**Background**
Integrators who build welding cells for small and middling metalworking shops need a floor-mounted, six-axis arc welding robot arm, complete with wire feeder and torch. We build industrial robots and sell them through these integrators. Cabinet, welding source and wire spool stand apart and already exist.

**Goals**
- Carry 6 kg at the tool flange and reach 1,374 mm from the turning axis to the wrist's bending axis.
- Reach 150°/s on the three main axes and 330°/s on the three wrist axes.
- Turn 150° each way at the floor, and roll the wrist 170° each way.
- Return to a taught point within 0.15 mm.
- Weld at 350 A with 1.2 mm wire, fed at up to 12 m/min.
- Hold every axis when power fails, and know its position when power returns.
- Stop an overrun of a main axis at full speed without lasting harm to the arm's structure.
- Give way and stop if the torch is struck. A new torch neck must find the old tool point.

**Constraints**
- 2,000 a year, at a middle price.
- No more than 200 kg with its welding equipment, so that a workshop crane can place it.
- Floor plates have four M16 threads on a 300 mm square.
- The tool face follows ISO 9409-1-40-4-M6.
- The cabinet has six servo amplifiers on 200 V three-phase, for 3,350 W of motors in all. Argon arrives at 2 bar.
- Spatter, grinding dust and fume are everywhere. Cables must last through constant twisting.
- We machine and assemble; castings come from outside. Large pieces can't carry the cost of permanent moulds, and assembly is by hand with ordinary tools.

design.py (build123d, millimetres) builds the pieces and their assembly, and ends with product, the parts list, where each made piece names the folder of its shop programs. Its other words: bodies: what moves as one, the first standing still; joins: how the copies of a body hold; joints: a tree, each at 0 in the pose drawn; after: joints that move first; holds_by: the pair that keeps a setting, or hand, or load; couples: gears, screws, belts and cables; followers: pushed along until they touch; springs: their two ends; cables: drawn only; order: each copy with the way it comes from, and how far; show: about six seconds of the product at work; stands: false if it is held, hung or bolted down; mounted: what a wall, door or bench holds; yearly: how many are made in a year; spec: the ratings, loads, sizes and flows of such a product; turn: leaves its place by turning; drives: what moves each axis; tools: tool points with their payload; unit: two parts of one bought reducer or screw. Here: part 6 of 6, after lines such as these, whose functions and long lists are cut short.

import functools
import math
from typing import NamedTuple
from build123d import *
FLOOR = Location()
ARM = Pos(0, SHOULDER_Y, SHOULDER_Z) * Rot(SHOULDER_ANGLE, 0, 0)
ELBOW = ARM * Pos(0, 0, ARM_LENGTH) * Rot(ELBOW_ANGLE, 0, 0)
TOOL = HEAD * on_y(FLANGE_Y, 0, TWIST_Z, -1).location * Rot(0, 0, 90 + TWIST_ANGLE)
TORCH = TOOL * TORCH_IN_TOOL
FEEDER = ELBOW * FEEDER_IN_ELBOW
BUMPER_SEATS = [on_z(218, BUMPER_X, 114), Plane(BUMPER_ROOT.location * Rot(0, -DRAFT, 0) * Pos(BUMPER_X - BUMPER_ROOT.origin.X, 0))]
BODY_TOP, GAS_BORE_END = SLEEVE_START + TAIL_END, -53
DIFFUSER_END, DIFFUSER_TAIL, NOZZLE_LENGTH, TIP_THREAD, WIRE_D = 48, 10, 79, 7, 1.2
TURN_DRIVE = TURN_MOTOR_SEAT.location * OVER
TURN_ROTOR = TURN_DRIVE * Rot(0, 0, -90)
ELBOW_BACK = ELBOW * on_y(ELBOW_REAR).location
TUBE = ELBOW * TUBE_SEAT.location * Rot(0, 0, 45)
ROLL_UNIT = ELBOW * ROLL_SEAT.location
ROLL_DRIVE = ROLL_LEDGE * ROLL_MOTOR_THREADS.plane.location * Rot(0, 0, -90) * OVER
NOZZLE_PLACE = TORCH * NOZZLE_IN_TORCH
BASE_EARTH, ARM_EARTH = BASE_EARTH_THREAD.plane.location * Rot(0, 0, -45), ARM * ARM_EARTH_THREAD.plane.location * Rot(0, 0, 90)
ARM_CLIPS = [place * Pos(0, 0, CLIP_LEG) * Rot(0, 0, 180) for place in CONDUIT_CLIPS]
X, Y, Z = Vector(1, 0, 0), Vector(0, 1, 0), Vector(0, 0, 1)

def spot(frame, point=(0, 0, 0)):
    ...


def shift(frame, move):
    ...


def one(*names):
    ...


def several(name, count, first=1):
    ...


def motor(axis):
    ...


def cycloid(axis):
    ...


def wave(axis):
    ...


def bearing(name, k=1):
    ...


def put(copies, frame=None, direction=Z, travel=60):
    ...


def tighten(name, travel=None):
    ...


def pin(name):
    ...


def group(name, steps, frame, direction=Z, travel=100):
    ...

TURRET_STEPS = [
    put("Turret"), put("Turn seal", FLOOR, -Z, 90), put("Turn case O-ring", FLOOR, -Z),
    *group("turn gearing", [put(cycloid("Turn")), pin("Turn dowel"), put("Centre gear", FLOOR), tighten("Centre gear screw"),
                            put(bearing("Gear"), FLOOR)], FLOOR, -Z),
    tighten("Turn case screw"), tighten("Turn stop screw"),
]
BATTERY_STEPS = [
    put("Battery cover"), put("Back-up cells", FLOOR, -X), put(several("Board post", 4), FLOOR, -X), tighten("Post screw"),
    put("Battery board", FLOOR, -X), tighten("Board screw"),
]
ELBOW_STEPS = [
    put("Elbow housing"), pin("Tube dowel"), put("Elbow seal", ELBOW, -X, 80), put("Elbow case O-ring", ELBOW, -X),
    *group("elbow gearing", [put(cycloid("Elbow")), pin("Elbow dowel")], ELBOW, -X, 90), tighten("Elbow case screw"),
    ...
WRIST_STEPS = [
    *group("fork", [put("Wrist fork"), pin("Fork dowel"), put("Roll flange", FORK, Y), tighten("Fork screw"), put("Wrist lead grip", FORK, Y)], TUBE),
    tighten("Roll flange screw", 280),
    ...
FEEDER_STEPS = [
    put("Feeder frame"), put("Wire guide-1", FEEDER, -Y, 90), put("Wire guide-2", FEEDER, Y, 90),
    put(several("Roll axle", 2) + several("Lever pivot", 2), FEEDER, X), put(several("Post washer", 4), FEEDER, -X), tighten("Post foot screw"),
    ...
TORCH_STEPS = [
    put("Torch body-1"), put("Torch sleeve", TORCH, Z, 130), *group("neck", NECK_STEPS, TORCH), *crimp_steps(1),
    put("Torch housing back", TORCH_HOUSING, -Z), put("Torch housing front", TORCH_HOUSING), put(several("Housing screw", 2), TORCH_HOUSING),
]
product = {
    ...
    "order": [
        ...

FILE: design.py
        *group("turret", TURRET_STEPS, FLOOR), tighten("Turn carrier screw", 110), put("Cable tube O-ring", FLOOR, -Z, 90),
        *group("cable tube", [put("Cable tube"), put("Harness grip", FLOOR, -Z), put("Tube bush-1", FLOOR, -Z), put("Tube bush-2", FLOOR)], FLOOR, -Z, 230),
        tighten("Cable tube screw", 90),
        put("Grease nipple-1", FLOOR, Z, 120), put("Grease nipple-2", FLOOR), put("Turn motor O-ring", FLOOR, Z, 120),
        *group("turn motor", [put(motor("Turn")), put("Turn pinion", TURN_DRIVE), put("Pinion washer", TURN_DRIVE), tighten("Pinion screw"),
                              put("Hub set screw", TURN_ROTOR, Y)], FLOOR, Z, 160),
        tighten("Turn motor screw", 170),
        put("Shoulder seal", FLOOR, -X), put("Shoulder case O-ring", FLOOR, -X),
        *group("shoulder gearing", [put(cycloid("Shoulder")), pin("Shoulder dowel")], FLOOR, -X, 90), tighten("Shoulder case screw"),
        put(motor("Shoulder"), FLOOR, X, 220), tighten("Shoulder motor screw", 190), tighten("Shoulder gear screw"),
        *[put(f"Shoulder bumper-{k}", seat.location) for k, seat in enumerate(BUMPER_SEATS, 1)],
        put(one("Conduit gland", "Welding cable gland"), FLOOR, -X), put("Lead gland", FLOOR), put(several("Lifting eye", 2), FLOOR),
        *group("arm", [put("Upper arm"), put("Warning plate", ARM, X), put(several("Warning plate screw", 4), ARM, X),
                       put("Elbow stop pin", ARM, X), put("Stop buffer", ARM, X),
                       put("Earth lug-2", ARM_EARTH), tighten("Arm earth screw"),
                       put(one("Lower hub O-ring", "Upper hub O-ring"), ARM, X)], ARM, -X),
        put(several("Lower hub washer", 6), ARM, -X), tighten("Lower hub screw"), *group("elbow", ELBOW_STEPS, ELBOW, X),
        put(several("Upper hub washer", 6), ARM, -X), tighten("Upper hub screw"), put(several("Grease plug", 2), ARM, -X),
        *group("roll gearing", [put(wave("Roll")), put("Roll pulley", ROLL_UNIT, -Z), tighten("Roll pulley screw")], ROLL_UNIT),
        tighten("Roll case screw"),
        *group("roll shaft", [put("Roll shaft"), put("Cable liner", ROLL_UNIT, -Z), put("Shaft liner", ROLL_UNIT, Z, 280), pin("Roll flange dowel")], ROLL_UNIT),
        tighten("Roll shaft screw", 300),
        *group("tube", [put("Forearm tube"), put(bearing("Roll"), TUBE), put("Roll seal", TUBE)], TUBE, Z, 310), tighten("Tube screw", 90),
        put("Roll belt", ELBOW, Y, 130),
        *group("roll drive", [put("Roll motor plate"), put(motor("Roll"), ELBOW, Y), tighten("Roll motor screw", 140),
                              put("Roll drive pulley", ROLL_DRIVE), put("Pulley set screw-1", ROLL_DRIVE, X, 20)], ELBOW, Y, 140),
        tighten("Roll plate screw", 140), *WRIST_STEPS,
        put("Motor hood", FLOOR, Z, 110), tighten("Hood screw", 110), put("Side cover", FLOOR, X, 80), tighten("Side cover screw", 80),
        *group("battery", BATTERY_STEPS, FLOOR, X), tighten("Battery cover screw"),
        put(several("Conduit clip", 2), ARM, -X),
        *[{"put": [f"Cable clip-{k}"], "path": [shift(place, 2 * X), shift(place, 60 * Z)]} for k, place in enumerate(ARM_CLIPS, 1)],
        tighten("Arm clip screw", 70),
        put("Elbow cover", ELBOW_BACK), tighten("Elbow cover screw"), put("Lead stay", ELBOW_BACK), tighten("Lead stay screw"),
        put(one("Cover grommet", "Lead grommet"), ELBOW_BACK),
        put("Feeder bracket", ELBOW), tighten("Feeder bracket screw", 110),

        *group("feeder", FEEDER_STEPS, ELBOW), tighten("Feeder frame screw"), put("Gas valve", FEEDER, -X), tighten("Valve screw"),
        *group("adapter", [put("Torch adapter"), pin("Adapter dowel")], TOOL, Z, 60), tighten("Adapter screw"),
        put("Torch bracket", TOOL, X), tighten("Torch bracket screw"),
        *group("holder", [put("Shock sensor"), pin("Upper sensor dowel"), pin("Lower sensor dowel")], TORCH), tighten("Upper sensor screw"),
        *group("clamp", [put("Torch clamp"), pin("Clamp dowel")], TORCH, Z, 60), tighten("Lower sensor screw"),
        *group("torch", TORCH_STEPS, TORCH, X), put("Clamp cap", TORCH, X), tighten("Clamp screw"),
    ],
    "show": [
        {"move": {"turn": -30, "shoulder": 48, "elbow": -6, "roll": 20, "bend": -28, "twist": -25}, "seconds": 1.3},
        {"move": {"turn": 0, "shoulder": 36, "elbow": 9, "roll": 0, "bend": -31, "twist": 5, "wire feed": 540}, "seconds": 1.2, "steady": True},
        {"move": {"turn": 30, "shoulder": 48, "elbow": -6, "roll": -20, "bend": -28, "twist": 35, "wire feed": 1080}, "seconds": 1.2, "steady": True},
        {"move": {"turn": 142, "shoulder": 30, "elbow": -18, "roll": -15, "bend": -12, "twist": 0}, "seconds": 1.3},
        {"move": {"turn": 0, "shoulder": 0, "elbow": 0, "roll": 0, "bend": 0, "twist": 0}, "seconds": 1.5},
    ],
    "stands": False,
    "mounted": ["Base-1"],
    "spec": {"grams": 168000, "volts": 200, "watts": 3350,
             "flows": [{"of": "argon", "bar": 2, "in": spot(TORCH, (0, 0, BODY_TOP + 10)), "out": spot(NOZZLE_PLACE, (5, 0, NOZZLE_LENGTH - 4)), "bore": 2}]},
}
